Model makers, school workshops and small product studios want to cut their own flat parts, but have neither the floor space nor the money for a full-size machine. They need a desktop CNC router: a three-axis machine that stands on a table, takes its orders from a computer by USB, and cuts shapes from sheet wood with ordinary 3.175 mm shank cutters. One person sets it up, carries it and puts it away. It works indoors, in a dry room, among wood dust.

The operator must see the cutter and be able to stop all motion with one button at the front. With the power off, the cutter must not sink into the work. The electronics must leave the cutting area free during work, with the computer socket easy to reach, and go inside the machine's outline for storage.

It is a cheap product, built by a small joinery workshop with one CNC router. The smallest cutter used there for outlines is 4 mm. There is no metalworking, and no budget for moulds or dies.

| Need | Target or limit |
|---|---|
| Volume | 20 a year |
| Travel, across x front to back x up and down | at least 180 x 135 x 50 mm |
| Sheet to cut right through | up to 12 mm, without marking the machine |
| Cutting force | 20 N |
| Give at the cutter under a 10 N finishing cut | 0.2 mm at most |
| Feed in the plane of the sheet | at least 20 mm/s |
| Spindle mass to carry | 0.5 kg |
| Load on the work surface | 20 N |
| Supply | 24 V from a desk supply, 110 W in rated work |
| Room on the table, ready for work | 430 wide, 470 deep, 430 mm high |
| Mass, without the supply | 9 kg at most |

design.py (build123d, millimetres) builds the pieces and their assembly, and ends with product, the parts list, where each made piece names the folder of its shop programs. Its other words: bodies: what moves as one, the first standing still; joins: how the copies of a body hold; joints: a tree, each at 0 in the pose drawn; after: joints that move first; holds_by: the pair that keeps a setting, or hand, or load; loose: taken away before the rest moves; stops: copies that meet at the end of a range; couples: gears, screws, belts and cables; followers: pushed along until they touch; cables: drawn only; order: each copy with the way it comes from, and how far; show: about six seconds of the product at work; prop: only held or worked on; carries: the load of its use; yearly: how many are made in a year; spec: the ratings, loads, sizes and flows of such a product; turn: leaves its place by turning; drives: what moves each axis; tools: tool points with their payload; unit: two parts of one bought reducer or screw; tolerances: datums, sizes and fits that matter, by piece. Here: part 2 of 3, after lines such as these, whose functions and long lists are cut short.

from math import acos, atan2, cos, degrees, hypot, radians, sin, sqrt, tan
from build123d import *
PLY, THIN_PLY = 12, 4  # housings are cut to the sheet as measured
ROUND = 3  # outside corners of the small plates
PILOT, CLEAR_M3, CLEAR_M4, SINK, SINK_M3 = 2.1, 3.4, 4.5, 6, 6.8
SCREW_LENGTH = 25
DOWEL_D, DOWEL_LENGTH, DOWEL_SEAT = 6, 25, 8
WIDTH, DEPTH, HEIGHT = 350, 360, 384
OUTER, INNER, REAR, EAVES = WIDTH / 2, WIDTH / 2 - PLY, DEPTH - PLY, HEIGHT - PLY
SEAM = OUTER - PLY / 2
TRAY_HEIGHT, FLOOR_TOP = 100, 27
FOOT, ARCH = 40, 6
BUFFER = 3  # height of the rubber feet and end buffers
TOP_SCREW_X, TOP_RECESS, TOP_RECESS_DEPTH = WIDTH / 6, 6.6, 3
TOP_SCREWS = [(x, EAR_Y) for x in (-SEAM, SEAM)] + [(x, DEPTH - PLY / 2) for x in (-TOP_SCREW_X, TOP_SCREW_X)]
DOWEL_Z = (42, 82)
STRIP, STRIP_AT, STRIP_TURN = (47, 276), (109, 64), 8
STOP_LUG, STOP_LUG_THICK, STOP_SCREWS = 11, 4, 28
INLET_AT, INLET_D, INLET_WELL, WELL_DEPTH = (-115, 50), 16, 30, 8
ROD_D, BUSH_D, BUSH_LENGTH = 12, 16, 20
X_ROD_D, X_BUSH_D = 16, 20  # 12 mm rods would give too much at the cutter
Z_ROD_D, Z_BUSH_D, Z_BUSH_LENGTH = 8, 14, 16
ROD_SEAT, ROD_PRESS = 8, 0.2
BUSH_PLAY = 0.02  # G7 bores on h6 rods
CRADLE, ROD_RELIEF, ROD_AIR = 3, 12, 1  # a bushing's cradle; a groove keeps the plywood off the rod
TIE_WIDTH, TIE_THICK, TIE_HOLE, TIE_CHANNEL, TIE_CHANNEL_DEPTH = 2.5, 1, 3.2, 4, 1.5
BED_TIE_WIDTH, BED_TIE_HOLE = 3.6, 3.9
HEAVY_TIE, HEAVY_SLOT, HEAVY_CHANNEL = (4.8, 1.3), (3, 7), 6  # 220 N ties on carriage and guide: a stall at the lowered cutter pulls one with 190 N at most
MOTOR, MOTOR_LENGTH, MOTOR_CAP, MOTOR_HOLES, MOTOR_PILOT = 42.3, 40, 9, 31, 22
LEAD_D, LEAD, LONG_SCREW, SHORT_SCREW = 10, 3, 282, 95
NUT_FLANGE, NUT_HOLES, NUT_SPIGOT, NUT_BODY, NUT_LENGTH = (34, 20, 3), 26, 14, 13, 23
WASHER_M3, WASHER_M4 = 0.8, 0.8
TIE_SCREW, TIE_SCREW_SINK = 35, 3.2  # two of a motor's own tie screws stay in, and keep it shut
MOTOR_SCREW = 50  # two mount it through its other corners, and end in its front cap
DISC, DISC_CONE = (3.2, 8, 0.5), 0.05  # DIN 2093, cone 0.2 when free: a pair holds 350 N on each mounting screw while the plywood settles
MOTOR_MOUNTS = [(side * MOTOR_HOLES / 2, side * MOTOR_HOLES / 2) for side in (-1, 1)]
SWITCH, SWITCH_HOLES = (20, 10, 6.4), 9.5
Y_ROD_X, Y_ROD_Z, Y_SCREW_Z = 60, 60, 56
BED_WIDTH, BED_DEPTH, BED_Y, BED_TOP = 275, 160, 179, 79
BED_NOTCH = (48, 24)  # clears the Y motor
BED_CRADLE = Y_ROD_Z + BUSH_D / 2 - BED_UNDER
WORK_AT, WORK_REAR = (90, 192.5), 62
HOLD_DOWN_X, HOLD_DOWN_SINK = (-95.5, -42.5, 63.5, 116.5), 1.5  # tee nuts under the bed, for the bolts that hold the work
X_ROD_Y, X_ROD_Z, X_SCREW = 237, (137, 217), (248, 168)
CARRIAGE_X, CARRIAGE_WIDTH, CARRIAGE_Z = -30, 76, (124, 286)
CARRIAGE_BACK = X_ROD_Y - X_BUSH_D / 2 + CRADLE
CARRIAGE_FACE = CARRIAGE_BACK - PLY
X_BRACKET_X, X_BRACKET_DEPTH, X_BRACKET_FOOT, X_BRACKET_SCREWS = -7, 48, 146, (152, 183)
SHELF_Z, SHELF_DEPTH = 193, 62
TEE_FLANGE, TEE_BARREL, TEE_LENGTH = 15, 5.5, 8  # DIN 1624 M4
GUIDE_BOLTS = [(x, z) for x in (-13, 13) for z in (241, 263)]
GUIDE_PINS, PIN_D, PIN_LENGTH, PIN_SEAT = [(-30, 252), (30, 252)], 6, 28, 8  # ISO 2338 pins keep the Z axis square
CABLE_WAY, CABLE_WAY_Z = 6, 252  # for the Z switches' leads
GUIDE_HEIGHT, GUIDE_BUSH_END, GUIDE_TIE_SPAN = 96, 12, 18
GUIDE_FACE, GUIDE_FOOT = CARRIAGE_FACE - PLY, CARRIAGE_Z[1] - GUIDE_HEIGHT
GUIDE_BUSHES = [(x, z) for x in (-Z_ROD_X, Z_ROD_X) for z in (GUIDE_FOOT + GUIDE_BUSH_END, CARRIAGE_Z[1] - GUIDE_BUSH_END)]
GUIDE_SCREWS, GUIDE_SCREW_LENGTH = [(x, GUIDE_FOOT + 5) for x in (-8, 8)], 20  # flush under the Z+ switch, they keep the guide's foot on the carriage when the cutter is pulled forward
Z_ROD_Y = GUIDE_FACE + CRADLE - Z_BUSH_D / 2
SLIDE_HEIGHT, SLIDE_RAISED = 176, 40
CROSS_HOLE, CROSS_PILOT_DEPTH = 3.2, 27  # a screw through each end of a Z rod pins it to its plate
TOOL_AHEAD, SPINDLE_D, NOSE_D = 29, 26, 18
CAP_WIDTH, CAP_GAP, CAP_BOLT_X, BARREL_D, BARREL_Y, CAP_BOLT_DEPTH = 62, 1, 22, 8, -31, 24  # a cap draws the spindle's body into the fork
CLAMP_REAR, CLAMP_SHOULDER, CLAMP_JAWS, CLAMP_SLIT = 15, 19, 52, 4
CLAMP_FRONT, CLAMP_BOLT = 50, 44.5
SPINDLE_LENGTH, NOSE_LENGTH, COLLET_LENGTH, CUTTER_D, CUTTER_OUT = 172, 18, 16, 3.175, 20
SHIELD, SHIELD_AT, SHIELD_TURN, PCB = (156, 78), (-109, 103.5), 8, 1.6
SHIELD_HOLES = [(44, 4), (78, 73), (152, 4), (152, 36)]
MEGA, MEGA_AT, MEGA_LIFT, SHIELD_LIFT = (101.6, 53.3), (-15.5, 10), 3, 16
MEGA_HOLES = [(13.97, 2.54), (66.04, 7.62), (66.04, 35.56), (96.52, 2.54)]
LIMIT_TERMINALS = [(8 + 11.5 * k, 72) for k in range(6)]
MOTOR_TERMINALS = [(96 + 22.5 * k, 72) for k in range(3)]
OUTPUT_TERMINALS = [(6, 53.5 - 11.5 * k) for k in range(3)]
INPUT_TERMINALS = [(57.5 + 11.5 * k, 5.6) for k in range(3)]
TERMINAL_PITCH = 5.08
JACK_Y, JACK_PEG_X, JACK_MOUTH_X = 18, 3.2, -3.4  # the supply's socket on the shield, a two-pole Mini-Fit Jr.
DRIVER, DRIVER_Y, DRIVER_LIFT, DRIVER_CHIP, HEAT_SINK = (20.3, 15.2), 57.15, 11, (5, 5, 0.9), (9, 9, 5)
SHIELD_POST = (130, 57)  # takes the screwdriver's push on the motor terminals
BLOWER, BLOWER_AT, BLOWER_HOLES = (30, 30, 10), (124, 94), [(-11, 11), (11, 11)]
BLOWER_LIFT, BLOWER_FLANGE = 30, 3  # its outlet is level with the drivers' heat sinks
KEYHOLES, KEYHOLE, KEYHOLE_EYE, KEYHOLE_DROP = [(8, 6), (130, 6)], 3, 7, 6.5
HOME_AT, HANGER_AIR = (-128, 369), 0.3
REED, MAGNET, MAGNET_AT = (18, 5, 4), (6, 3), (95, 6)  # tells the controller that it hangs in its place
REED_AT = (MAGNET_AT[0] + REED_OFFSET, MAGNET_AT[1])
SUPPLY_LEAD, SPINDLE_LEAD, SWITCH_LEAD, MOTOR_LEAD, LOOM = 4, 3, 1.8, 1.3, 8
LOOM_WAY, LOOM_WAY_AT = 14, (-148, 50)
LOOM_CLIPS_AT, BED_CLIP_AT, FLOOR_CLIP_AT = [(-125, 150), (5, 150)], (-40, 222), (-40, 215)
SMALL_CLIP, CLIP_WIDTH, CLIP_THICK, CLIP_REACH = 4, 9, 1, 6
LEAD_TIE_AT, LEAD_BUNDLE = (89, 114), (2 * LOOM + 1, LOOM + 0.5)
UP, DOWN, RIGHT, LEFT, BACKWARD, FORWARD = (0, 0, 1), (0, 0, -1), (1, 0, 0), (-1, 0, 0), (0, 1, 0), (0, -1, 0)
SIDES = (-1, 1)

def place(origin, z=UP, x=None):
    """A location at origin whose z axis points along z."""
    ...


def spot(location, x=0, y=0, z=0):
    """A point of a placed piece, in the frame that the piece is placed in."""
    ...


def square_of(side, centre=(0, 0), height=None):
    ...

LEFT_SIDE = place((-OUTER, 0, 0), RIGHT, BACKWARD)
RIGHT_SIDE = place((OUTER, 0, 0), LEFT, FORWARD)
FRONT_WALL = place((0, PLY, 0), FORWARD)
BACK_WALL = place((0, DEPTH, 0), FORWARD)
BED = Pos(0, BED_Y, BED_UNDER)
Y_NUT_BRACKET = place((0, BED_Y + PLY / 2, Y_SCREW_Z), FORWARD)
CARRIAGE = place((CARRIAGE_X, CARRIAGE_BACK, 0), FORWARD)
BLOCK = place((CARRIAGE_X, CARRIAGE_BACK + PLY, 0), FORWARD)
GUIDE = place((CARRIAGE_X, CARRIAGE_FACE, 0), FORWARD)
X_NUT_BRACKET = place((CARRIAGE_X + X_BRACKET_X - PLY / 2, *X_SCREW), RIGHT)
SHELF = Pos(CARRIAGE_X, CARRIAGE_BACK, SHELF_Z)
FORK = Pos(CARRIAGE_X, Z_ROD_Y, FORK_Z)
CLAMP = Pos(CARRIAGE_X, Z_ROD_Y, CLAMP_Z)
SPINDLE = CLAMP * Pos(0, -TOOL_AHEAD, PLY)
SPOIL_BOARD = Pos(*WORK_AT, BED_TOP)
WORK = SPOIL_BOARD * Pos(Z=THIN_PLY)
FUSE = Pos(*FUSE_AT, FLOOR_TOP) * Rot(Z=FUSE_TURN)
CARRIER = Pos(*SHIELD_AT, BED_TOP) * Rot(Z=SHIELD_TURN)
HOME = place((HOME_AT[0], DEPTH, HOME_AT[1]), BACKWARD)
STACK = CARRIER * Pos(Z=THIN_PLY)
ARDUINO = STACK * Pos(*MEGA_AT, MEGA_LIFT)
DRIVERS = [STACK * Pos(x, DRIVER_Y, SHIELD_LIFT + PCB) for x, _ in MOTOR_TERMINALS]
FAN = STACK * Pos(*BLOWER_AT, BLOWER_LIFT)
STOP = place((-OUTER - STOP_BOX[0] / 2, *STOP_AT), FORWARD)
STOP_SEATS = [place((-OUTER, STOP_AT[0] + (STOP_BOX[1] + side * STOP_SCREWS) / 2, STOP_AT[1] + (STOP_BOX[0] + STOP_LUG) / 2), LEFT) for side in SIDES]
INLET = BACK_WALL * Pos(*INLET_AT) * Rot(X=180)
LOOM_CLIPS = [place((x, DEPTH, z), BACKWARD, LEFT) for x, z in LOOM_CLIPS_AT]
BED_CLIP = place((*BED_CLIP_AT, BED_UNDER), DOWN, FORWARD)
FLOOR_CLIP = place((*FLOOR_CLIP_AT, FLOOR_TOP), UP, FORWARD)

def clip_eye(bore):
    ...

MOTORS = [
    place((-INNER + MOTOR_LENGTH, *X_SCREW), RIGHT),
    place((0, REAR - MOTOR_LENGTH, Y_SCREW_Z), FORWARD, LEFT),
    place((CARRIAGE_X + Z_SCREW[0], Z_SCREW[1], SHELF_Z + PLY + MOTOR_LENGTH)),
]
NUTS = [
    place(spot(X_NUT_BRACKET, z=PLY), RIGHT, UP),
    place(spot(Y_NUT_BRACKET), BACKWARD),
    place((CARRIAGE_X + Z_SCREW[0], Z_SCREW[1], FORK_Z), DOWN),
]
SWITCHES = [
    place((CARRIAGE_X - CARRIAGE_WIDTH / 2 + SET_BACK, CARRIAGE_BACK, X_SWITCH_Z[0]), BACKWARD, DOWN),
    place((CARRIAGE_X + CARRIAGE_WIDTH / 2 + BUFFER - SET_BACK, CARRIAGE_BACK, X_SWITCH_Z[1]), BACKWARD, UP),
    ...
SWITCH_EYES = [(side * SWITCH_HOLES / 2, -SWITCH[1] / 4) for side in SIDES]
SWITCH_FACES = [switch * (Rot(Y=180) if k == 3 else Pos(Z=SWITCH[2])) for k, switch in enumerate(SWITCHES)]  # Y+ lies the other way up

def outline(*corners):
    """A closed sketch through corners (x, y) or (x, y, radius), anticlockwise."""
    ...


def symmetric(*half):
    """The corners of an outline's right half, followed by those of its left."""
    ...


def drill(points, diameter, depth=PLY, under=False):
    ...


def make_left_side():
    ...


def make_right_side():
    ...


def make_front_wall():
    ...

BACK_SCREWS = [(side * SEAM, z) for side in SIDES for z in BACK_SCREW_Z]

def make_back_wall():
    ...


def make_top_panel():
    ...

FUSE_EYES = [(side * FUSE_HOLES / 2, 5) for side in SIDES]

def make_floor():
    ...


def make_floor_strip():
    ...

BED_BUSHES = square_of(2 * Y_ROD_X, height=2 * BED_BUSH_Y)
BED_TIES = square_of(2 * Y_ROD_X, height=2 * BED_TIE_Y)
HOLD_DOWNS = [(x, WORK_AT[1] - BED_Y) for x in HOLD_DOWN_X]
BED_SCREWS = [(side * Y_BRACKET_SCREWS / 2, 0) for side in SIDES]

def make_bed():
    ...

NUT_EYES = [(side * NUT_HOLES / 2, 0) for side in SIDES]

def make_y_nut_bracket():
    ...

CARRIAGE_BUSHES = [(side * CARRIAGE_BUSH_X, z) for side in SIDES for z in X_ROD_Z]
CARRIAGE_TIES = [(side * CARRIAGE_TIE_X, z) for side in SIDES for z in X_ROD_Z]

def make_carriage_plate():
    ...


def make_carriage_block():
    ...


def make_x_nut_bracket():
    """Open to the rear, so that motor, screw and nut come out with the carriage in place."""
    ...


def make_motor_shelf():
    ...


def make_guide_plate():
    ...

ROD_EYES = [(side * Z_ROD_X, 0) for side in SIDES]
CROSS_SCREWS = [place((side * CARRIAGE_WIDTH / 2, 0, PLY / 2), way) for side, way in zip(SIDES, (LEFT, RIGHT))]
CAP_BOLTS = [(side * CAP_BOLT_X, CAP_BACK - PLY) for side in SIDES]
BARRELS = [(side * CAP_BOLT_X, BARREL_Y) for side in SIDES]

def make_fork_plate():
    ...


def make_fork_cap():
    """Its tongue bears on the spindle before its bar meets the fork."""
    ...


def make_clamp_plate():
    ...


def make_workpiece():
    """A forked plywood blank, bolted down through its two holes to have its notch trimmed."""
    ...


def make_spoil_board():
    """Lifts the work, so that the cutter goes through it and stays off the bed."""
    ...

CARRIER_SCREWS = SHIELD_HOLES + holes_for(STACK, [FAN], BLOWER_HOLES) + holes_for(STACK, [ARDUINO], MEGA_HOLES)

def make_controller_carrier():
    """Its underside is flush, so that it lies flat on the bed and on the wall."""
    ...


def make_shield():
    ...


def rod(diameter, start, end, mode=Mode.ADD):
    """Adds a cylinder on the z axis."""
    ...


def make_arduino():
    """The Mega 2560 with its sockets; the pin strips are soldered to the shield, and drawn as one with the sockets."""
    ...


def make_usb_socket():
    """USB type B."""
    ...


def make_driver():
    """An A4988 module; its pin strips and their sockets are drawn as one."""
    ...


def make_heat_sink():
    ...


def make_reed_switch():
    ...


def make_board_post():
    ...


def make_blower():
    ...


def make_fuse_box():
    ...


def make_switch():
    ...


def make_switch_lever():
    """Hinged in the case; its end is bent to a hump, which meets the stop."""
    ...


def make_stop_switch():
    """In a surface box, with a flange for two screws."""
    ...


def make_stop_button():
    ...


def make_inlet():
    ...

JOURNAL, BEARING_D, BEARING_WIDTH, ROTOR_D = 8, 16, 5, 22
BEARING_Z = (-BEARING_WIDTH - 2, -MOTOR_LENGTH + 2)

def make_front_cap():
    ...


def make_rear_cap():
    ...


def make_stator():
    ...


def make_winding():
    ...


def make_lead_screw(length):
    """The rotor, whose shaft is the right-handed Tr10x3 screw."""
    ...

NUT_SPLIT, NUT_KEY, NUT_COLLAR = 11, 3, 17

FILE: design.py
def nut_keys(turn):
    """Adds two opposite dogs at the split."""
    with Locations([Pos(Z=NUT_SPLIT + NUT_KEY / 2) * Rot(Z=turn + half) for half in (0, 180)]):
        Cylinder(NUT_BODY / 2, NUT_KEY + 1, 89, align=(Align.MIN, Align.MIN, Align.CENTER))


def make_flanged_half():
    """The Tr10x3 thread of both halves is left as a plain bore."""
    length, width, thick = NUT_FLANGE
    with BuildPart() as nut:
        with BuildSketch():
            Circle(length / 2)
            Rectangle(length, width, mode=Mode.INTERSECT)
            with Locations(NUT_EYES):
                Circle(CLEAR_M3 / 2, mode=Mode.SUBTRACT)
        extrude(amount=thick)
        rod(NUT_SPIGOT, -3, 0)
        rod(NUT_BODY, thick, NUT_SPLIT - 0.5)
        nut_keys(0)
        rod(LEAD_D, -3, NUT_LENGTH, Mode.SUBTRACT)
    return nut.part


def make_floating_half():
    with BuildPart() as nut:
        rod(NUT_BODY, NUT_SPLIT + NUT_KEY + 1, NUT_LENGTH)
        with Locations((0, 0, 0.5)):
            nut_keys(90)
        rod(NUT_COLLAR, NUT_LENGTH - 3, NUT_LENGTH)
        rod(LEAD_D, 0, NUT_LENGTH, Mode.SUBTRACT)
    return nut.part


def make_nut_spring():
    wire, radius, length = 1.4, NUT_BODY / 2 + 1, NUT_LENGTH - 3 - NUT_FLANGE[2]
    path = Edge.make_helix((length - wire) / 5, length - wire, radius, (0, 0, NUT_FLANGE[2] + wire / 2))
    with BuildPart() as spring:
        with BuildSketch(Plane(path @ 0, z_dir=path % 0)):
            Circle(wire / 2)
        sweep(path=path, is_frenet=True)
    return spring.part


# Spindle: its shoulder is at z = 0

SPINDLE_SHAFT, COLLET_THREAD, CUTTER_LENGTH = 6, 10, 38
COLLET_MOUTH = -NOSE_LENGTH - COLLET_LENGTH
CUTTER_TIP = COLLET_MOUTH - CUTTER_OUT


def make_spindle():
    with BuildPart() as spindle:
        rod(SPINDLE_D, 0, SPINDLE_LENGTH)
        fillet(spindle.edges().sort_by(Axis.Z)[-1], 5)
        rod(NOSE_D, -NOSE_LENGTH, 0)
        chamfer(spindle.edges().sort_by(Axis.Z)[0], 1)
        rod(SPINDLE_SHAFT + 0.04, -NOSE_LENGTH, SPINDLE_LENGTH - 20, Mode.SUBTRACT)
        rod(SPINDLE_D - 5.5, 30, SPINDLE_LENGTH - 40, Mode.SUBTRACT)
    return spindle.part


def collet_cone(mode=Mode.ADD):
    """Adds the collet's 16 degree taper."""
    with Locations((0, 0, COLLET_MOUTH + 1.5)):
        Cone(3.9, 3.9 - 10 * tan(radians(8)), 10, align=(Align.CENTER, Align.CENTER, Align.MIN), mode=mode)


def make_spindle_rotor():
    with BuildPart() as rotor:
        rod(COLLET_THREAD, COLLET_MOUTH + 3, -NOSE_LENGTH - 0.5)
        rod(SPINDLE_SHAFT, -NOSE_LENGTH - 0.5, SPINDLE_LENGTH - 22)
        rod(SPINDLE_D - 6, 30.05, SPINDLE_LENGTH - 40.05)
        collet_cone(Mode.SUBTRACT)
        rod(CUTTER_D + 0.4, COLLET_MOUTH, CUTTER_TIP + CUTTER_LENGTH + 2, Mode.SUBTRACT)
    return rotor.part


def make_collet():
    with BuildPart() as collet:
        collet_cone()
        rod(CUTTER_D - 0.04, COLLET_MOUTH, 0, Mode.SUBTRACT)
        with Locations([Pos(Z=COLLET_MOUTH) * Rot(Z=turn) for turn in (0, 90)]):
            Box(10, 0.5, 20, mode=Mode.SUBTRACT)
    return collet.part


def make_collet_nut():
    with BuildPart() as nut:
        rod(13, COLLET_MOUTH, COLLET_MOUTH + 11)
        chamfer(nut.edges().sort_by(Axis.Z)[0], 1.5)
        with Locations([(side * 7, 0, COLLET_MOUTH + 11) for side in SIDES]):
            Box(2, 13, 12, mode=Mode.SUBTRACT)  # spanner flats
        rod(COLLET_THREAD, COLLET_MOUTH + 1.5, 0, Mode.SUBTRACT)
        rod(5, COLLET_MOUTH, 0, Mode.SUBTRACT)
    return nut.part


def make_cutter():
    with BuildPart() as cutter:
        rod(CUTTER_D, CUTTER_TIP, CUTTER_TIP + CUTTER_LENGTH)
        with Locations([(side * 1.2, side * 1.2, CUTTER_TIP) for side in SIDES]):
            Box(2.2, 2.2, 28, mode=Mode.SUBTRACT)  # two straight flutes
    return cutter.part


# Rods, bushings, ties and fasteners


def make_pin(diameter, length):
    with BuildPart() as pin:
        rod(diameter, 0, length)
        chamfer(pin.edges().filter_by(GeomType.CIRCLE), 0.5)
    return pin.part


def make_z_rod():
    blank = make_pin(Z_ROD_D, SLIDE_HEIGHT)
    with BuildPart() as shaft:
        add(blank)
        with Locations([place((0, 0, z), RIGHT) for z in (PLY / 2, SLIDE_HEIGHT - PLY / 2)]):
            Hole(CROSS_HOLE / 2)
    return shaft.part


def make_ring(bore, outside, length, start=0):
    with BuildPart() as ring:
        rod(outside, start, start + length)
        rod(bore, start, start + length, Mode.SUBTRACT)
    return ring.part


def make_bushing(shaft, outside, length):
    blank = make_ring(shaft + BUSH_PLAY, outside, length, -length / 2)
    with BuildPart() as bushing:
        add(blank)
        chamfer(bushing.edges().filter_by(GeomType.CIRCLE), 0.3)
    return bushing.part


def make_disc_springs():
    """Two, rim to rim."""
    bore, outside, thick = DISC
    height = 2 * (thick + DISC_CONE)
    with BuildPart() as discs:
        with BuildSketch(Plane.XZ):
            Polygon((bore / 2, 0), (outside / 2, DISC_CONE), (outside / 2, height - DISC_CONE), (bore / 2, height),
                    (bore / 2, height - thick), (outside / 2 - thick, height / 2), (bore / 2, thick), align=None)
        revolve()
    return discs.part


def make_barrel_nut():
    with BuildPart() as nut:
        rod(BARREL_D, -PLY / 2, PLY / 2)
        with Locations(place((0, 0, 0), FORWARD)):
            Hole(2)
        with Locations((0, 0, PLY / 2)):
            Box(1.2, BARREL_D, 3, mode=Mode.SUBTRACT)
    return nut.part


def make_cable_clip(bore):
    """A P-clip, screwed shut."""
    radius, (_, eye) = bore / 2 + CLIP_THICK, clip_eye(bore)
    with BuildPart() as clip:
        with BuildSketch(Plane.YZ):
            with Locations((0, radius)):
                Circle(radius)
            Rectangle(eye + CLIP_WIDTH / 2, 2 * CLIP_THICK, align=Align.MIN)
            with Locations((0, radius)):
                Circle(bore / 2, mode=Mode.SUBTRACT)
        extrude(amount=CLIP_WIDTH / 2, both=True)
        drill([clip_eye(bore)], CLEAR_M3)
    return clip.part


def tie_band(inside, head, tail, width=TIE_WIDTH, thick=TIE_THICK):
    """A tie drawn tight round a sketch, with its head at a location, and a tail that leaves along that location's x."""
    with BuildPart() as tie:
        with BuildSketch():
            add(inside)
            offset(amount=thick)
            add(inside, mode=Mode.SUBTRACT)
        extrude(amount=width / 2, both=True)
        with Locations(head):
            Box(width + 1, width + 1.5, width + 1.5, align=(Align.MIN, Align.CENTER, Align.CENTER))
            Box(width + 1 + tail, thick, width, align=(Align.MIN, Align.CENTER, Align.CENTER))
    return tie.part


def make_bushing_tie(diameter, cradle, span, width, thick=TIE_THICK):
    """Round a bushing at the origin, and through the plywood, its legs span apart, to the channel in the far face."""
    radius = diameter / 2
    face = radius - cradle
    reach = face + PLY - TIE_CHANNEL_DEPTH
    leaves = atan2(face, span / 2) - acos(radius / hypot(face, span / 2))
    with BuildSketch() as inside:
        Circle(radius)
        Polygon(*symmetric((radius * cos(leaves), radius * sin(leaves)), (span / 2, face), (span / 2, reach)), align=None)
    return tie_band(inside.sketch, Rot(Z=degrees(leaves)) * Pos(radius + thick / 2, 0), 0.5, width, thick)


def make_shelf_tie():
    """Round the carriage plate, the motor shelf and the leads that pass behind it; its tail is left uncut."""
    half, rear = CARRIAGE_WIDTH / 2, SHELF_DEPTH + SPINDLE_LEAD
    return tie_band(outline(*symmetric((half, TIE_CHANNEL_DEPTH - PLY), (half, rear, 2 * ROUND))), Pos(half - 8, rear + TIE_THICK / 2) * Rot(Z=90), 40)


def make_lead_tie(width, height):
    """Through the carrier, from its channel at y = 0, and round both looms."""
    return tie_band(outline(*symmetric((width / 2, 0), (width / 2, height))), Pos(0, height + TIE_THICK / 2) * Rot(Z=90), 0.5)


def make_cap_screw(diameter, head, length):
    with BuildPart() as screw:
        rod(head, 0, diameter)
        chamfer(screw.edges().sort_by(Axis.Z)[-1], 0.25)
        rod(diameter, -length, 0)
        with BuildSketch(Plane.XY.offset(diameter)):
            RegularPolygon(0.4 * diameter, 6, major_radius=False)
        extrude(amount=-0.55 * diameter, mode=Mode.SUBTRACT)
    return screw.part


def make_headed_screw(diameter, length, head):
    """A machine screw; head is its half section, from the shank to the crown."""
    crown = head[-1][1]
    with BuildPart() as screw:
        with BuildSketch(Plane.XZ):
            Polygon((0, -length), (diameter / 2, -length), *head, (0, crown), align=None)
        revolve()
        with BuildSketch(Plane.XY.offset(crown)):
            RegularPolygon(diameter / 3, 6, major_radius=False)
        extrude(amount=-0.4 * diameter, mode=Mode.SUBTRACT)
    return screw.part


def make_sunk_screw(length):
    return make_headed_screw(3, length, [(1.5, -1.86), (3.36, 0)])


def pointed_screw(diameter, length, head, point):
    """A screw that cuts its own thread; head is its half section, from the shank to the crown."""
    crown = head[-1][1]
    with BuildPart() as screw:
        with BuildSketch(Plane.XZ):
            Polygon((0, -length), (0.1 * diameter, -length), (diameter / 2, point - length), *head, (0, crown), align=None)
        revolve()
        with Locations([Pos(Z=crown) * Rot(Z=turn) for turn in (0, 90)]):
            Box(diameter, 0.25 * diameter, 0.7 * diameter, mode=Mode.SUBTRACT)
    return screw.part


def make_wood_screw(length):
    return pointed_screw(3, length, [(1.5, -1.5), (3, 0)], 3.6)


def make_tapping_screw(diameter, length):
    return pointed_screw(diameter, length, [(diameter * r, diameter * z) for r, z in ((0.5, 0), (0.95, 0), (0.95, 0.48), (0.62, 0.83))], 0.8 * diameter)


def make_nut(diameter, flats, height, collar=0):
    with BuildPart() as nut:
        with BuildSketch():
            RegularPolygon(flats / 2, 6, major_radius=False)
        extrude(amount=height)
        if collar:
            rod(flats - 0.4, height, height + collar)
        rod(diameter, 0, height + collar, Mode.SUBTRACT)
    return nut.part


def make_tee_nut():
    """Its four prongs, which bite into the plywood, are left off."""
    with BuildPart() as nut:
        rod(TEE_FLANGE, 0, 1)
        rod(TEE_BARREL, -TEE_LENGTH, 0)
        rod(4, -TEE_LENGTH, 1, Mode.SUBTRACT)
    return nut.part


def make_buffer():
    with BuildPart() as buffer:
        Cone(4.2, 5, BUFFER, align=(Align.CENTER, Align.CENTER, Align.MAX))
    return buffer.part


FLIP = Rot(X=180)
MOTOR_SEATS = [motor * Pos(x, y, -MOTOR_LENGTH - PLY) * FLIP for motor in MOTORS for x, y in MOTOR_MOUNTS]
NUT_SEATS = [nut * Pos(x, y, -PLY) * FLIP for nut in NUTS for x, y in NUT_EYES]
GUIDE_SEATS = [GUIDE * Pos(x, z, PLY) for x, z in GUIDE_BOLTS]
JAW_SEATS = [CLAMP * place((side * CLAMP_JAWS / 2, -CLAMP_BOLT, PLY / 2), way) for side, way in ((1, RIGHT), (-1, LEFT))]
CAP_SEATS = [FORK * place((x, y, PLY / 2), FORWARD) for x, y in CAP_BOLTS]
WORK_SEATS = [WORK * Pos(x, y, PLY) for x, y in ROD_EYES]
CLIP_SEATS = [clip * Pos(*clip_eye(bore), 2 * CLIP_THICK) for bore, clips in ((LOOM, LOOM_CLIPS), (SMALL_CLIP, (FLOOR_CLIP, BED_CLIP))) for clip in clips]
FEET = [(side * SEAM, y) for side in SIDES for y in ((PLY + FOOT) / 2, DEPTH - (PLY + FOOT) / 2)]

if __name__ == "__main__":
    x_rod, y_rod, z_rod = make_pin(X_ROD_D, WIDTH - PLY + ROD_SEAT - 1), make_pin(ROD_D, REAR + ROD_SEAT - 1), make_z_rod()
    bushing, x_bushing, z_bushing = make_bushing(ROD_D, BUSH_D, BUSH_LENGTH), make_bushing(X_ROD_D, X_BUSH_D, BUSH_LENGTH), make_bushing(Z_ROD_D, Z_BUSH_D, Z_BUSH_LENGTH)
    bed_tie = make_bushing_tie(BUSH_D, BED_CRADLE, BUSH_D, BED_TIE_WIDTH)
    carriage_tie, guide_tie = make_bushing_tie(X_BUSH_D, CRADLE, X_BUSH_D, *HEAVY_TIE), make_bushing_tie(Z_BUSH_D, CRADLE, GUIDE_TIE_SPAN, *HEAVY_TIE)
    front_cap, rear_cap, stator, winding = make_front_cap(), make_rear_cap(), make_stator(), make_winding()
    bearing, long_screw = make_ring(JOURNAL, BEARING_D, BEARING_WIDTH), make_lead_screw(LONG_SCREW)
    flanged_half, floating_half, nut_spring = make_flanged_half(), make_floating_half(), make_nut_spring()
    switch, lever, buffer, dowel = make_switch(), make_switch_lever(), make_buffer(), make_pin(DOWEL_D, DOWEL_LENGTH)
    screw_m3, washer_m3, nut_m3 = make_cap_screw(3, 5.5, 25), make_ring(3.2, 9, WASHER_M3), make_nut(3, 5.5, 2.4, 1.6)
    bolt_m4, washer_m4, tee_nut = make_cap_screw(4, 7, 35), make_ring(4.3, 9, WASHER_M4), make_tee_nut()
    wood_screw, motor_screw, tie_screw = make_wood_screw(SCREW_LENGTH), make_cap_screw(3, 5.5, MOTOR_SCREW), make_cap_screw(3, 5.5, TIE_SCREW)
    small_screw, short_screw, clip_screw = make_tapping_screw(2.2, 13), make_tapping_screw(2.9, 13), make_tapping_screw(2.9, 9.5)
    disc_springs, guide_pin, barrel_nut = make_disc_springs(), make_pin(PIN_D, PIN_LENGTH), make_barrel_nut()
    guide_screw = make_wood_screw(GUIDE_SCREW_LENGTH)
    work_bolt = make_headed_screw(4, 25, [(2, 0), (3.8, 0), (3.45, 0.9), (1.6, 2.2)])
    loom_clip, lead_clip, driver, heat_sink = make_cable_clip(LOOM), make_cable_clip(SMALL_CLIP), make_driver(), make_heat_sink()
    short_spacer, long_spacer, blower_post = make_ring(3.2, 6, MEGA_LIFT), make_nut(3, 5.5, SHIELD_LIFT), make_nut(3, 5.5, BLOWER_LIFT)
    carrier_screw, arduino_screw, plain_nut = make_sunk_screw(8), make_sunk_screw(12), make_nut(3, 5.5, 2.4)
    shield_screw = make_headed_screw(3, 8, [(1.5, 0), (2.8, 0), (2.8, 1.1), (1.6, 2.4)])

    assembly = Compound(children=[
        Pos(Z=FLOOR_TOP - PLY) * make_floor(),  # Floor-1
        LEFT_SIDE * make_left_side(),  # Left side-1
        RIGHT_SIDE * make_right_side(),  # Right side-1
        FRONT_WALL * make_front_wall(),  # Front wall-1
        BACK_WALL * make_back_wall(),  # Back wall-1
        Pos(Z=EAVES) * make_top_panel(),  # Top panel-1
        Pos(*STRIP_AT, FLOOR_TOP) * Rot(Z=STRIP_TURN) * make_floor_strip(),  # Floor strip-1
        *[place((side * SEAM, PLY - DOWEL_SEAT, z), BACKWARD) * dowel for side in SIDES for z in DOWEL_Z],  # Dowel
        *[BACK_WALL * Pos(x, z) * FLIP * wood_screw for x, z in BACK_SCREWS],  # Frame screw
        *[Pos(x, y, HEIGHT) * wood_screw for x, y in TOP_SCREWS[:2]],  # Frame screw
        *[Pos(x, y, HEIGHT - TOP_RECESS_DEPTH) * wood_screw for x, y in TOP_SCREWS[2:]],  # Frame screw
        *[Pos(x, y, BUFFER) * buffer for x, y in FEET],  # Foot
        *[place((-INNER - ROD_SEAT, X_ROD_Y, z), RIGHT) * x_rod for z in X_ROD_Z],  # X rod
        *[place((side * Y_ROD_X, REAR + ROD_SEAT, Y_ROD_Z), FORWARD) * y_rod for side in SIDES],  # Y rod
        place((INNER, CARRIAGE_FACE + PLY / 2, X_SCREW[1]), RIGHT) * buffer,  # Buffer-1
        place((0, PLY, BED_TOP - PLY / 2), FORWARD) * buffer,  # Buffer-2
        BED * place((0, BED_DEPTH / 2 - BED_NOTCH[1], PLY / 2), FORWARD) * buffer,  # Buffer-3
        STOP * make_stop_switch(),  # Stop switch-1
        STOP * make_stop_button(),  # Stop button-1
        INLET * make_inlet(),  # Supply socket-1
        INLET * Pos(Z=WELL_DEPTH - PLY) * FLIP * make_nut(INLET_D, 19, 4),  # Socket nut-1
        FUSE * make_fuse_box(),  # Fuse box-1
        *[FUSE * Pos(x, y, 5) * short_screw for x, y in FUSE_EYES],  # Tapping screw
        *[seat * Pos(Z=STOP_LUG_THICK) * short_screw for seat in STOP_SEATS],  # Tapping screw
        *[HOME * Pos(x, y, THIN_PLY + HANGER_AIR) * short_screw for x, y in KEYHOLES],  # Hanger screw
        HOME * Pos(*MAGNET_AT, -MAGNET[1]) * make_pin(*MAGNET),  # Magnet-1
        *[clip * loom_clip for clip in LOOM_CLIPS],  # Loom clip
        *[clip * lead_clip for clip in (FLOOR_CLIP, BED_CLIP)],  # Lead clip
        *[seat * clip_screw for seat in CLIP_SEATS],  # Clip screw
        *[motor * stator for motor in MOTORS],  # Motor stator
        *[motor * winding for motor in MOTORS],  # Motor winding
        *[motor * front_cap for motor in MOTORS],  # Motor front cap
        *[motor * rear_cap for motor in MOTORS],  # Motor rear cap
        *[motor * Pos(Z=z) * bearing for motor in MOTORS for z in BEARING_Z],  # Motor bearing
        *[motor * Pos(-x, y, TIE_SCREW_SINK - MOTOR_LENGTH) * FLIP * tie_screw for motor in MOTORS for x, y in MOTOR_MOUNTS],  # Motor tie screw
        *[motor * long_screw for motor in MOTORS[:2]],  # Long lead screw
        MOTORS[2] * make_lead_screw(SHORT_SCREW),  # Short lead screw-1
        *[seat * washer_m3 for seat in MOTOR_SEATS + NUT_SEATS],  # Washer M3
        *[seat * Pos(Z=WASHER_M3) * disc_springs for seat in MOTOR_SEATS],  # Disc spring pair
        *[seat * Pos(Z=WASHER_M3 + 2 * (DISC[2] + DISC_CONE)) * motor_screw for seat in MOTOR_SEATS],  # Motor screw
        *[nut * flanged_half for nut in NUTS],  # Lead nut
        *[nut * floating_half for nut in NUTS],  # Floating nut
        *[nut * nut_spring for nut in NUTS],  # Nut spring
        *[nut * Pos(x, y, NUT_FLANGE[2]) * screw_m3 for nut in NUTS for x, y in NUT_EYES],  # Flange screw
        *[seat * Pos(Z=WASHER_M3) * nut_m3 for seat in NUT_SEATS],  # Lock nut M3
        *[location * switch for location in SWITCHES],  # Limit switch
        *[location * lever for location in SWITCHES],  # Switch lever
        *[face * Pos(x, y) * small_screw for face in SWITCH_FACES for x, y in SWITCH_EYES],  # Small screw
        BED * make_bed(),  # Bed-1
        Y_NUT_BRACKET * make_y_nut_bracket(),  # Y nut bracket-1
        *[BED * Pos(x, y, PLY) * wood_screw for x, y in BED_SCREWS],  # Bracket screw
        *[place((x, BED_Y + y, Y_ROD_Z), FORWARD) * bushing for x, y in BED_BUSHES],  # Bushing
        *[place((x, BED_Y + y, Y_ROD_Z), FORWARD) * bed_tie for x, y in BED_TIES],  # Bed tie
        *[BED * Pos(x, y, HOLD_DOWN_SINK) * FLIP * tee_nut for x, y in HOLD_DOWNS],  # Tee nut
        SPOIL_BOARD * make_spoil_board(),  # Spoil board-1
        WORK * make_workpiece(),  # Workpiece-1
        *[seat * Pos(Z=WASHER_M4) * work_bolt for seat in WORK_SEATS],  # Work bolt
        CARRIER * make_controller_carrier(),  # Controller carrier-1
        *[CARRIER * Pos(x, y) * FLIP * carrier_screw for x, y in CARRIER_SCREWS[:-len(MEGA_HOLES)]],  # Carrier screw
        *[CARRIER * Pos(x, y) * FLIP * arduino_screw for x, y in CARRIER_SCREWS[-len(MEGA_HOLES):]],  # Arduino screw
        *[ARDUINO * Pos(x, y, -MEGA_LIFT) * short_spacer for x, y in MEGA_HOLES],  # Short spacer
        ARDUINO * make_arduino(),  # Arduino-1
        ARDUINO * make_usb_socket(),  # USB socket-1
        *[ARDUINO * Pos(x, y, PCB) * Rot(Z=30) * plain_nut for x, y in MEGA_HOLES],  # Nut M3
        *[STACK * Pos(x, y) * long_spacer for x, y in SHIELD_HOLES],  # Long spacer
        STACK * Pos(*SHIELD_POST) * make_board_post(),  # Board post-1
        STACK * Pos(Z=SHIELD_LIFT) * make_shield(),  # Shield-1
        *[STACK * Pos(x, y, SHIELD_LIFT + PCB) * shield_screw for x, y in SHIELD_HOLES],  # Shield screw
        *[location * driver for location in DRIVERS],  # Driver
        *[location * Pos(Z=DRIVER_LIFT + PCB + DRIVER_CHIP[2]) * heat_sink for location in DRIVERS],  # Heat sink
        *[FAN * Pos(x, y, -BLOWER_LIFT) * blower_post for x, y in BLOWER_HOLES],  # Blower post
        FAN * make_blower(),  # Blower-1
        *[FAN * Pos(x, y, BLOWER_FLANGE) * shield_screw for x, y in BLOWER_HOLES],  # Shield screw
        STACK * Pos(*REED_AT) * make_reed_switch(),  # Reed switch-1
        CARRIER * place((*LEAD_TIE_AT, TIE_CHANNEL_DEPTH), FORWARD) * make_lead_tie(LEAD_BUNDLE[0], THIN_PLY - TIE_CHANNEL_DEPTH + LEAD_BUNDLE[1]),  # Lead tie-1
        CARRIAGE * make_carriage_plate(),  # Carriage plate-1
        BLOCK * make_carriage_block(),  # Carriage block-1
        X_NUT_BRACKET * make_x_nut_bracket(),  # X nut bracket-1
        *[CARRIAGE * Pos(X_BRACKET_X, z, PLY) * wood_screw for z in X_BRACKET_SCREWS],  # Bracket screw
        SHELF * make_motor_shelf(),  # Motor shelf-1
        SHELF * Pos(Z=PLY / 2) * make_shelf_tie(),  # Shelf tie-1
        *[place((CARRIAGE_X + x, X_ROD_Y, z), RIGHT) * x_bushing for x, z in CARRIAGE_BUSHES],  # X bushing
        *[place((CARRIAGE_X + x, X_ROD_Y, z), RIGHT, UP) * carriage_tie for x, z in CARRIAGE_TIES],  # Carriage tie
        GUIDE * make_guide_plate(),  # Guide plate-1
        *[GUIDE * Pos(x, z, PIN_SEAT - PIN_LENGTH) * guide_pin for x, z in GUIDE_PINS],  # Guide pin
        *[Pos(CARRIAGE_X + x, Z_ROD_Y, z) * z_bushing for x, z in GUIDE_BUSHES],  # Z bushing
        *[Pos(CARRIAGE_X + x, Z_ROD_Y, z) * Rot(Y=180 * (x > 0)) * guide_tie for x, z in GUIDE_BUSHES],  # Guide tie
        *[BLOCK * Pos(x, z) * FLIP * tee_nut for x, z in GUIDE_BOLTS],  # Tee nut
        *[seat * washer_m4 for seat in GUIDE_SEATS + JAW_SEATS + CAP_SEATS + WORK_SEATS],  # Washer M4
        *[seat * Pos(Z=WASHER_M4) * bolt_m4 for seat in GUIDE_SEATS],  # Guide bolt
        *[GUIDE * Pos(x, z, PLY) * guide_screw for x, z in GUIDE_SCREWS],  # Guide screw
        JAW_SEATS[0] * Pos(Z=WASHER_M4) * make_cap_screw(4, 7, 60),  # Clamp bolt-1
        JAW_SEATS[1] * Pos(Z=WASHER_M4) * make_nut(4, 7, 3.2, 1.8),  # Lock nut M4-1
        FORK * make_fork_plate(),  # Fork plate-1
        FORK * make_fork_cap(),  # Fork cap-1
        *[FORK * Pos(x, y, PLY / 2) * barrel_nut for x, y in BARRELS],  # Barrel nut
        *[seat * Pos(Z=WASHER_M4) * bolt_m4 for seat in CAP_SEATS],  # Cap bolt
        CLAMP * make_clamp_plate(),  # Clamp plate-1
        *[CLAMP * Pos(x, y) * z_rod for x, y in ROD_EYES],  # Z rod
        *[plate * seat * wood_screw for plate in (CLAMP, FORK) for seat in CROSS_SCREWS],  # Cross screw
        SPINDLE * make_spindle(),  # Spindle motor-1
        SPINDLE * make_spindle_rotor(),  # Spindle rotor-1
        SPINDLE * make_collet(),  # Collet-1
        SPINDLE * make_collet_nut(),  # Collet nut-1
        SPINDLE * make_cutter(),  # Cutter-1
    ])


def copies(name, *numbers):
    """Copies of a piece: those numbered, or with a single range all in it."""
    return [f"{name}-{n}" for n in (numbers[0] if isinstance(numbers[0], range) else numbers)]

def nth(name, k, each=1):
    """The k-th set of copies of a piece, counted from 0."""
    return copies(name, range(k * each + 1, (k + 1) * each + 1))


X, Y, Z = range(3)
LEAD_SCREWS = ["Long lead screw-1", "Long lead screw-2", "Short lead screw-1"]


def motor_case(axis):
    return [copy for name in ("stator", "winding", "front cap", "rear cap") for copy in nth(f"Motor {name}", axis)] + [
        *nth("Motor bearing", axis, 2), *nth("Motor tie screw", axis, 2)]


def motor_fixings(axis):
    return nth("Washer M3", axis, 2) + nth("Disc spring pair", axis, 2) + nth("Motor screw", axis, 2)


def nut_unit(axis):
    return nth("Lead nut", axis) + nth("Floating nut", axis) + nth("Nut spring", axis)


def nut_fixings(axis):
    return nth("Flange screw", axis, 2) + nth("Washer M3", 3 + axis, 2) + nth("Lock nut M3", axis, 2)


def limit_switches(axis):
    return nth("Limit switch", axis, 2) + nth("Small screw", axis, 4)


def put(pieces, way=None, travel=30):
    return {"put": [pieces] if isinstance(pieces, str) else pieces, **({"from": way, "travel": travel} if way else {})}


def tied(pieces):
    return {"put": pieces, "in_place": "tied"}


def reverse(way):
    return tuple(-v for v in way)


def bolt_nut(axis, way):
    screws, washers, nuts = (nut_fixings(axis)[k:k + 2] for k in (0, 2, 4))
    return [put(screws, way), put(washers, reverse(way), 15), put(nuts, reverse(way), 15)]


def fit_nut(axis, way):
    return [put(nut_unit(axis), way), *bolt_nut(axis, way)]


def fit_switches(axis, way):
    return [*[put(nth("Limit switch", k) + nth("Switch lever", k), way) for k in (2 * axis, 2 * axis + 1)], put(nth("Small screw", axis, 4), way)]


def screw_motor(axis, way):
    washers, springs, screws = (motor_fixings(axis)[k:k + 2] for k in (0, 2, 4))
    return [put(washers, way, 10), put(springs, way, 10), put(screws, way, MOTOR_SCREW + 5)]


def pin_rods(k):
    return [put(screw, way) for screw, way in zip(nth("Cross screw", k, 2), (LEFT, RIGHT))]


def panel(name):
    return {name: {"folder": name.lower().replace(" ", "_"), "material": "plywood", "finish": "plywood"}}


def thread(male, diameter, pitch, start, end, at=(0, 0)):
    return {"male": male, "d": diameter, "pitch": pitch, "from": [*at, start], "to": [*at, end]}


STEPPER = "NEMA 17 stepper motor 0.24 N m 1.25 A with Tr10x3 lead screw and anti-backlash nut"
LIMIT_SWITCH = "lever microswitch 20 x 10 x 6.4, normally closed"
SPINDLE_UNIT = "DC spindle motor 24 V 60 W 12000 rpm, 26 mm, with 3.175 mm collet"
STOP_UNIT = "latching emergency stop switch in a surface box, normally closed, 24 V 10 A"
MEGA_UNIT = "Arduino Mega 2560 with pin strips"
GREEN_TIE = {"bought": "cable tie 2.5 x 100", "finish": "#4fa83c plastic", "material": "PA6", "grams": 0.3, "flexible": True}
HEAVY_GREEN_TIE = {**GREEN_TIE, "bought": "cable tie 4.8 x 160, 220 N", "grams": 1.1}
NYLON = {"material": "PA6", "finish": "white plastic"}
# Each limit switch, the body that carries it and what presses its lever
LIMITS = [("x min", "carriage", "Motor front cap-1"), ("x max", "carriage", "Right side-1"), ("y min", "bed", "Front wall-1"),
          ("y max", "bed", "Motor front cap-2"), ("z min", "carriage", "Fork plate-1"), ("z max", "carriage", "Clamp plate-1")]
TOOL_POINT = spot(SPINDLE, z=CUTTER_TIP)
NOTCH = (WORK_AT[0] - TOOL_POINT[0], TOOL_POINT[1] - WORK_AT[1] + TOOL_AHEAD)
TRIM = (SPINDLE_D - CUTTER_D) / 2


# The controller is drawn out backward through the lower window, over its sill, and swung up to its hangers; the drop into its keyholes is left out
PULL, PULLED_OUT = Vector(0, 1, 0.022).normalized(), 340
HALF_TURN = radians(SHIELD_TURN / 2)
SWING_AXIS, SWING = -Vector(cos(HALF_TURN), sin(HALF_TURN), sin(HALF_TURN)).normalized(), 2 * degrees(acos(cos(HALF_TURN) * cos(radians(45))))
HUNG = (HOME.position - CARRIER.position).dot(SWING_AXIS) / PULL.dot(SWING_AXIS)
SWING_CHORD = HOME.position - CARRIER.position - PULL * HUNG
SWING_PIVOT = CARRIER.position + SWING_CHORD / 2 + SWING_AXIS.cross(SWING_CHORD) / (2 * tan(radians(SWING / 2)))


def run(body, *points, on=Pos()):
    """Points of a cable on one body, given in the coordinates of a placed piece."""
    return [[body, spot(on, *point)] for point in points]


def headings(way):
    """A cable passes each point parallel to the line between that point's neighbours."""
    return [(Vector(way[min(k + 1, len(way) - 1)][1]) - Vector(way[max(k - 1, 0)][1])).normalized() for k in range(len(way))]


def cable(diameter, colour, *runs):
    way = [point for part in runs for point in part]
    return {"d": diameter, "finish": f"{colour} plastic", "through": [[body, at, tuple(along)] for (body, at), along in zip(way, headings(way))]}


def on_rim(loom, turn, radius=(LOOM - SWITCH_LEAD) / 2 - 0.15):
    """The way of a lead that lies so many degrees round the middle of a loom."""
    way, side = [], Vector(UP)
    for (body, at), along in zip(loom, headings(loom)):
        side = (side - along * side.dot(along)).normalized()
        way.append([body, spot(Pos(at), *(side.rotate(Axis((0, 0, 0), along), turn) * radius))])
    return way


def on_controller(*points):
    return run("controller", *points, on=STACK)


def rear_terminal(x, y, reach=10):
    """The way into a screw terminal at the shield's rear edge."""
    return on_controller((x, y + 5 + reach, TERMINAL_Z), (x, y + 4.7, TERMINAL_Z))


def output_terminal(k, side=0):
    """Round the shield's rear left corner, into a switched output; side picks one of its two poles."""
    x, y = OUTPUT_TERMINALS[k][0], OUTPUT_TERMINALS[k][1] + side * TERMINAL_PITCH / 2
    out = 16 + 4 * k - side
    return on_controller((20, 92 - 4 * k - side, 5), (x - out + 6, 84 - side, 14), (x - out - 2, y + 12, TERMINAL_Z), (x - out + 4, y + 1, TERMINAL_Z), (x - 4.7, y, TERMINAL_Z))


def through_shelf_tie(x, way=-1):
    """Down, or up, between the motor shelf's rear edge and its tie."""
    return run("carriage", *[(x, CARRIAGE_BACK + SHELF_DEPTH + SPINDLE_LEAD / 2, SHELF_Z + PLY / 2 + way * z) for z in (-10, 0, 10)])


def through_clip(body, clip, bore, way=1, beside=0):
    return run(body, *[(way * x, beside, bore / 2 + CLIP_THICK) for x in (-CLIP_WIDTH, 0, CLIP_WIDTH)], on=clip)


def through_lead_tie(side):
    """Forward through the carrier's tie, on its left or its right."""
    x, y = LEAD_TIE_AT[0] + side * LEAD_BUNDLE[0] / 4, LEAD_TIE_AT[1]
    return on_controller((x + 3 * side, y + 60, 9), *[(x, y + step, LEAD_BUNDLE[1] / 2) for step in (10, 0, -7)])


TERMINAL_Z = SHIELD_LIFT + PCB + 4
# Behind its clip each loom has slack enough to follow the controller to its hangers; before it, the carriage's hangs in a loop that takes up the travel of X
FRAME_LOOM = [*run("frame", *[(LOOM_WAY_AT[0], y, LOOM_WAY_AT[1]) for y in (332, REAR, DEPTH)], (-149, 376, 68), (-154, 371, 102), (-153, 367, 134)),
              *through_clip("frame", LOOM_CLIPS[0], LOOM, -1),
              *run("frame", (-95, 376, 147), (-80, 402, 138), (-70, 412, 116), (-66, 394, 100)), *through_lead_tie(-1)]
CARRIAGE_LOOM = [*run("carriage", (-31, 297, 170), (-24, 306, 146)), *run("frame", (-2, 324, 127), (22, 342, 123), (34, 358, 131), (29, 366, 146)),
                 *through_clip("frame", LOOM_CLIPS[1], LOOM),
                 *run("frame", (-22, 376, 147), (-36, 402, 138), (-43, 412, 116), (-45, 394, 100)), *through_lead_tie(1)]


def motor_leads(axis, body, way, loom, turn):
    """Four leads from the motor's rear cap to its driver's terminal; way(s) takes the one that lies s beside the middle to the loom."""
    x, y = MOTOR_TERMINALS[axis]
    return [cable(MOTOR_LEAD, colour, run(body, (MOTOR / 2, 1.5 * s, 4.5 - MOTOR_LENGTH), (MOTOR / 2 + 7, 1.5 * s, 4.5 - MOTOR_LENGTH), on=MOTORS[axis]),
                  way(s), on_rim(loom, turn + 28 * s),
                  on_controller((88 + 5 * axis + 1.5 * s, 97, 12), *[(x - 8 + 4 * s, 91, TERMINAL_Z)] * (axis > 0)), rear_terminal(x + s * TERMINAL_PITCH, y, 6))
            for s, colour in zip((-1.5, -0.5, 0.5, 1.5), ("black", "green", "red", "blue"))]


def switch_lead(k, body, *runs):
    """A two-core lead from a limit switch's tags to its terminal."""
    x, y = LIMIT_TERMINALS[k]
    tags = run(body, (0, -SWITCH[1] / 2 - 3, 3.2), (0, -SWITCH[1] / 2 - 6, 3.2), on=SWITCHES[k])
    return cable(SWITCH_LEAD, "black", tags, *runs, on_controller((80 + k, 99, 10), (x + 6, 94, TERMINAL_Z - 2)), rear_terminal(x, y))


def rolling_loop(side):
    """A bed switch's lead rolls between a clip under the bed and one on the floor, then crosses the floor to the loom."""
    x, beside = BED_CLIP_AT[0] + side * SWITCH_LEAD / 2, side * SWITCH_LEAD / 2
    return [*through_clip("bed", BED_CLIP, SMALL_CLIP, -1, -beside), *run("bed", (x, 262, 63)), *run("frame", (x, 279, 47), (x, 262, 31)),
            *through_clip("frame", FLOOR_CLIP, SMALL_CLIP, 1, beside),
            *run("frame", *[(u + side, v, 29) for u, v in ((-50, 188), (-74, 186), (-100, 222), (-132, 282))], (-144 + side, 314, 43))]


# Rails: 24 V 11.7 A from an outside supply, through the socket, the stop button and a 7.5 A fuse to the shield's latching 9 A socket; the stop button cuts all drives.
#   The drives take 4.1 A when rated and 6.6 A at their peak.
#   A divider tells input D2 that the rail has dropped, so that the program can halt and nothing restarts when the button is released.
#   9 V 0.2 A from the shield's switching regulator feeds the Arduino's VIN; its own 5 V, or USB's, feeds the drivers' logic and the switches' pull-ups.
# X, Y and Z motors (1.25 A a phase): A4988 modules A2 to A4, terminals J11 to J13, four 26 AWG leads each.
# Spindle (2.5 A, 5 A at its peak): transistor Q1, terminal J2, 2 x 0.5 mm2. Blower (0.05 A): transistor Q2, terminal J3.
# Limit switches X-, X+, Y-, Y+, Z-, Z+: terminals J5 to J10, to inputs of the Arduino, a two-core lead each.
# Reed switch: terminal J22; until it closes on the wall's magnet, the program keeps all drives off. J4 and the other terminals in front are spare.
# The computer's lead is left out; where the controller hangs, its USB socket stands still and in the open.
CABLES = [
    cable(2, "red", run("frame", (-115, 347, 52), (-116, 337, 50), (-124, 300, 33), (-146, 230, 29), (-146, 172, 31), (-158, 152, 33), (-169, 151.2, 33), (-180, 150.5, 33),
                        (-194, 134, 29), (-195, 96, 26), (-195, 78, 26))),
    cable(2, "red", run("frame", (-189, 78, 26), (-189, 96, 26), (-189, 134, 29), (-179, 148, 33), (-169, 148.8, 33), (-158, 148, 33), (-140, 136, 30), (-116, 121, 32), (-98.5, 117, 33))),
    cable(2, "black", run("frame", (-115, 347, 48), (-115, 335, 45), (-117, 300, 32), (-123, 250, 32), (-124, 150, 29), (-120, 120, 31), (-109, 111, 33), (-99.5, 110, 33))),
    cable(SUPPLY_LEAD, "black", run("frame", (-72.4, 122.8, 33), (-74, 145, 32), (-104, 190, 30), (-136, 258, 34), (-147, 310, 46)), FRAME_LOOM,
          on_controller((81, 97, 4.5), (69, 91, 4), (48, 97, 3), (10, 98, 8), (-14, 80, 26), (-22, 56, 32), (-29, 36, 29), (-25, 23, 25), (JACK_MOUTH_X - 11, JACK_Y, 23), (JACK_MOUTH_X, JACK_Y, 23))),
    *motor_leads(X, "frame", lambda s: run("frame", *[(x, y + 1.5 * s, z + s) for x, y, z in ((-156, 291, 150), (-155, 297, 100), (-152, 308, 62))]), FRAME_LOOM, 0),
    *motor_leads(Y, "frame", lambda s: run("frame", *[(x, y + 1.5 * s, z) for x, y, z in ((-48, 336, 44), (-90, 322, 40), (-128, 314, 44), (-142, 319, 48))]), FRAME_LOOM, 115),
    *motor_leads(Z, "carriage", lambda s: run("carriage", (-8 + 1.4 * s, 277, 213), (-8 + 1.4 * s, 288, 215)) + through_shelf_tie(-8 + 1.4 * s), CARRIAGE_LOOM, 0),
    switch_lead(0, "carriage", run("carriage", (-46, 236, 165), (-48, 243, 160), (-54, 267, 160), (-54, 288, 175)), through_shelf_tie(-54, 1),
                run("carriage", (-52, 299, 218), (-48, 308, 216), (-42, 309, 198)), on_rim(CARRIAGE_LOOM, 110)),
    switch_lead(1, "carriage", run("carriage", (-11, 236, 179), (-14, 245, 181), (-15, 263, 180), (-16, 285, 179)), through_shelf_tie(-16, 1),
                run("carriage", (-16, 299, 218), (-18, 308, 216), (-23, 309, 198)), on_rim(CARRIAGE_LOOM, 155)),
    switch_lead(2, "bed", run("bed", (-32, 132, 63), (-41, 165, 63)), rolling_loop(-1), on_rim(FRAME_LOOM, 220)),
    switch_lead(3, "bed", run("bed", (-23, 208, 63), (-30, 201, 63), (-38, 204, 63)), rolling_loop(1), on_rim(FRAME_LOOM, 260)),
    *[switch_lead(4 + k, "carriage", run("carriage", (CARRIAGE_X, 199, CABLE_WAY_Z + 6 * side), *[(CARRIAGE_X, y, CABLE_WAY_Z + side) for y in (GUIDE_FACE, CARRIAGE_BACK + PLY)],
                                         (-22, 254, CABLE_WAY_Z + side), (-17, 282, 249 + side), (-20 - 3 * k, 296, 230)), through_shelf_tie(-21 - 3 * k), on_rim(CARRIAGE_LOOM, 205 + 45 * k))
      for k, side in enumerate((1, -1))],
    cable(SPINDLE_LEAD, "black",
          run("slide", *[(x, y, SPINDLE_LENGTH + z) for x, y, z in ((0, 0, 0), (0, 1, 8), (2, 9, 19), (6, 28, 23), (14, 80, 10), (14, 120, -1), (10, 146, -26))], on=SPINDLE),
          run("carriage", (-30, 324, 280), (-37, 298, 234)), through_shelf_tie(-38), CARRIAGE_LOOM, on_controller((86, 94, 5), (60, 91, 4)), output_terminal(0)),
    *[cable(1, colour, run("controller", (-BLOWER[0] / 2, -side, 3), (-BLOWER[0] / 2 - 8, -side, 2), on=FAN), on_controller((84, 90 - side, 28), (56, 86 - side, 10)), output_terminal(1, side))
      for side, colour in ((1, "red"), (-1, "black"))],
    *[cable(1, "black", on_controller((REED_AT[0] - REED[0] / 2, REED_AT[1] - side, 2), (79, 5 - side, 3), (72 + 2 * side, -1 - side, 8), *[
        (INPUT_TERMINALS[1][0] + side * TERMINAL_PITCH / 2, y, z) for y, z in ((-6, 16), (-3, TERMINAL_Z), (INPUT_TERMINALS[1][1] - 4.7, TERMINAL_Z))])) for side in SIDES],
]


def rod_seats(*centres):
    """Bores held to half the rods' interference: they are gauged on a trial cut, and the cutter's radius offset is set to suit."""
    return {"features": [{"at": [x, y, PLY - ROD_SEAT / 2], "size": [-ROD_PRESS / 4, ROD_PRESS / 4]} for x, y in centres]}


product = {
    "name": "Desktop plywood CNC router",
    "yearly": 20,
    "pieces": {
        **panel("Floor"), **panel("Left side"), **panel("Right side"), **panel("Front wall"), **panel("Back wall"), **panel("Top panel"),
        **panel("Floor strip"), **panel("Bed"), **panel("Y nut bracket"), **panel("Carriage plate"), **panel("Carriage block"),
        **panel("X nut bracket"), **panel("Motor shelf"), **panel("Guide plate"), **panel("Fork plate"), **panel("Clamp plate"),
        **panel("Fork cap"), **panel("Spoil board"), **panel("Controller carrier"),
        "Workpiece": {"bought": "plywood blank 12 x 76 x 105", "material": "plywood", "finish": "plywood", "grams": 58, "prop": True},
        "Shield": {"folder": "shield", "material": "FR4", "finish": "#1f5a32 plastic"},
        "X rod": {"bought": "hardened and ground linear shaft 16 h6 x 345", "material": "hardened shaft steel", "finish": "chrome", "grams": 544},
        "Y rod": {"bought": "hardened and ground linear shaft 12 h6 x 355", "material": "hardened shaft steel", "finish": "chrome", "grams": 315},
        "Z rod": {"bought": "hardened and ground linear shaft 8 h6 x 176, cross-drilled ends", "material": "hardened shaft steel", "finish": "chrome", "grams": 68},
        "Bushing": {"bought": "oil-filled plain bearing bush ISO 2795 12 x 16 x 20", "material": "sintered bronze", "finish": "bronze", "grams": 12},
        "X bushing": {"bought": "oil-filled plain bearing bush ISO 2795 16 x 20 x 20", "material": "sintered bronze", "finish": "bronze", "grams": 16},
        "Z bushing": {"bought": "oil-filled plain bearing bush ISO 2795 8 x 14 x 16", "material": "sintered bronze", "finish": "bronze", "grams": 11},
        "Bed tie": {**GREEN_TIE, "bought": "cable tie 3.6 x 150", "grams": 0.7},
        "Carriage tie": HEAVY_GREEN_TIE,
        "Guide tie": {**HEAVY_GREEN_TIE, "finish": "white plastic"},
        "Lead tie": GREEN_TIE,
        "Shelf tie": {**GREEN_TIE, "bought": "cable tie 2.5 x 350", "grams": 1},
        "Motor stator": {"bought": STEPPER, "material": "electrical steel M400-50A", "finish": "black paint", "grams": 140},
        "Motor winding": {"bought": STEPPER, "material": "copper", "finish": "copper", "grams": 42},
        "Motor front cap": {"bought": STEPPER, "material": "aluminium A380", "finish": "aluminium", "grams": 27,
                            "threads": [thread(False, 3, 0.5, -MOTOR_CAP, 0, at) for at in square_of(MOTOR_HOLES)]},
        "Motor rear cap": {"bought": STEPPER, "material": "aluminium A380", "finish": "aluminium", "grams": 26},
        "Motor bearing": {"bought": STEPPER, "material": "bearing steel 100Cr6", "finish": "steel", "grams": 4},
        "Motor tie screw": {"bought": STEPPER, "material": "bolt steel 23MnB4", "finish": "zinc steel", "grams": 2.3, "threads": [thread(True, 3, 0.5, -TIE_SCREW / 2, -TIE_SCREW)]},
        "Long lead screw": {"bought": STEPPER, "material": "stainless steel 303", "finish": "dark grey steel", "grams": 195},
        "Short lead screw": {"bought": STEPPER, "material": "stainless steel 303", "finish": "dark grey steel", "grams": 112},
        "Lead nut": {"bought": STEPPER, "material": "brass C360", "finish": "brass", "grams": 20},
        "Floating nut": {"bought": STEPPER, "material": "brass C360", "finish": "brass", "grams": 7},
        "Nut spring": {"bought": STEPPER, "material": "spring steel", "finish": "steel", "grams": 2.9},
        "Spindle motor": {"bought": SPINDLE_UNIT, "material": "aluminium 6061-T6", "finish": "aluminium", "grams": 210},
        "Spindle rotor": {"bought": SPINDLE_UNIT, "material": "steel C45", "finish": "steel", "grams": 190},
        "Collet": {"bought": SPINDLE_UNIT, "material": "spring steel", "finish": "steel", "grams": 1.7},
        "Collet nut": {"bought": SPINDLE_UNIT, "material": "steel C45", "finish": "blackened steel", "grams": 4.5},
        "Cutter": {"bought": "router cutter 3.175 x 38, two flutes", "material": "tool steel O1", "finish": "steel", "grams": 2},
        "Limit switch": {"bought": LIMIT_SWITCH, "material": "PBT-GF30", "finish": "black plastic", "grams": 1.6},
        "Switch lever": {"bought": LIMIT_SWITCH, "material": "stainless spring steel 301", "finish": "steel", "grams": 0.2},
        "Stop switch": {"bought": STOP_UNIT, "finish": "yellow plastic", "grams": 40},
        "Stop button": {"bought": STOP_UNIT, "finish": "red plastic", "grams": 6},
        "Supply socket": {"bought": "keyed locking panel socket 16 mm, 2 poles, 10 A", "finish": "chrome", "grams": 10, "threads": [thread(True, INLET_D, 1, 0, -9)]},
        "Socket nut": {"bought": "panel nut M16x1", "finish": "chrome", "grams": 3, "threads": [thread(False, INLET_D, 1, 0, 4)]},
        "Fuse box": {"bought": "blade fuse box with terminals, 32 V, fuse 7.5 A", "finish": "black plastic", "grams": 22},
        "Arduino": {"bought": MEGA_UNIT, "material": "FR4", "finish": "#16324f plastic", "grams": 38},
        "USB socket": {"bought": MEGA_UNIT, "finish": "steel", "grams": 4},
        "Blower": {"bought": "radial fan 3010, 24 V 1.2 W", "finish": "black plastic", "grams": 8},
        "Driver": {"bought": "A4988 stepper driver module with its sockets, 35 V 2 A", "material": "FR4", "finish": "#1f5a32 plastic", "grams": 3},
        "Heat sink": {"bought": "self-adhesive heat sink 9 x 9 x 5", "material": "aluminium 6063-T6", "finish": "aluminium", "grams": 0.7},
        "Reed switch": {"bought": "self-adhesive reed switch, normally open, 100 V 0.5 A", "finish": "black plastic", "grams": 1},
        "Magnet": {"bought": "MAGNET 6x3"},
        "Short spacer": {"bought": "nylon spacer 3.2 x 6 x 3", **NYLON, "grams": 0.1},
        "Long spacer": {"bought": "nylon standoff M3 x 16, tapped through", **NYLON, "grams": 0.4, "threads": [thread(False, 3, 0.5, 0, SHIELD_LIFT)]},
        "Blower post": {"bought": "nylon standoff M3 x 30, tapped through", **NYLON, "grams": 0.7, "threads": [thread(False, 3, 0.5, 0, BLOWER_LIFT)]},
        "Board post": {"bought": "self-adhesive nylon board support 16", **NYLON, "grams": 0.5},
        "Loom clip": {"bought": "nylon P-clip for 8 mm cable", **NYLON, "grams": 0.6},
        "Lead clip": {"bought": "nylon P-clip for 4 mm cable", **NYLON, "grams": 0.4},
        "Buffer": {"bought": "FOOT 10x3"},
        "Foot": {"bought": "FOOT 10x3"},
        "Dowel": {"bought": "fluted beech dowel 6 x 25", "material": "beech", "finish": "beech", "grams": 0.5},
        "Frame screw": {"bought": "WOOD 3x25"},
        "Bracket screw": {"bought": "WOOD 3x25"},
        "Tapping screw": {"bought": "TAPPING 2.9x13"},
        "Cross screw": {"bought": "WOOD 3x25"},
        "Hanger screw": {"bought": "TAPPING 2.9x13"},
        "Clip screw": {"bought": "TAPPING 2.9x9.5"},
        "Shield screw": {"bought": "ISO7045 M3x8"},
        "Carrier screw": {"bought": "ISO10642 M3x8"},
        "Arduino screw": {"bought": "ISO10642 M3x12"},
        "Nut M3": {"bought": "ISO4032 M3"},
        "Small screw": {"bought": "TAPPING 2.2x13"},
        "Motor screw": {"bought": f"ISO4762 M3x{MOTOR_SCREW}"},  # set with thread lock
        "Flange screw": {"bought": "ISO4762 M3x25"},
        "Disc spring pair": {"bought": "disc springs DIN 2093 8 x 3.2 x 0.5, two in series", "material": "spring steel", "finish": "blackened steel", "grams": 0.3},
        "Guide pin": {"bought": f"ISO2338 {PIN_D}x{PIN_LENGTH}"},
        "Cap bolt": {"bought": "ISO4762 M4x35"},
        "Barrel nut": {"bought": "cross dowel M4, 8 x 12", "material": "free-cutting steel 11SMnPb30", "finish": "zinc steel", "grams": 4,
                       "threads": [{"male": False, "d": 4, "pitch": 0.7, "from": [0, -BARREL_D / 2, 0], "to": [0, BARREL_D / 2, 0]}]},
        "Work bolt": {"bought": "ISO7380 M4x25"},
        "Guide bolt": {"bought": "ISO4762 M4x35"},  # set with thread lock
        "Guide screw": {"bought": f"WOOD 3x{GUIDE_SCREW_LENGTH}"},
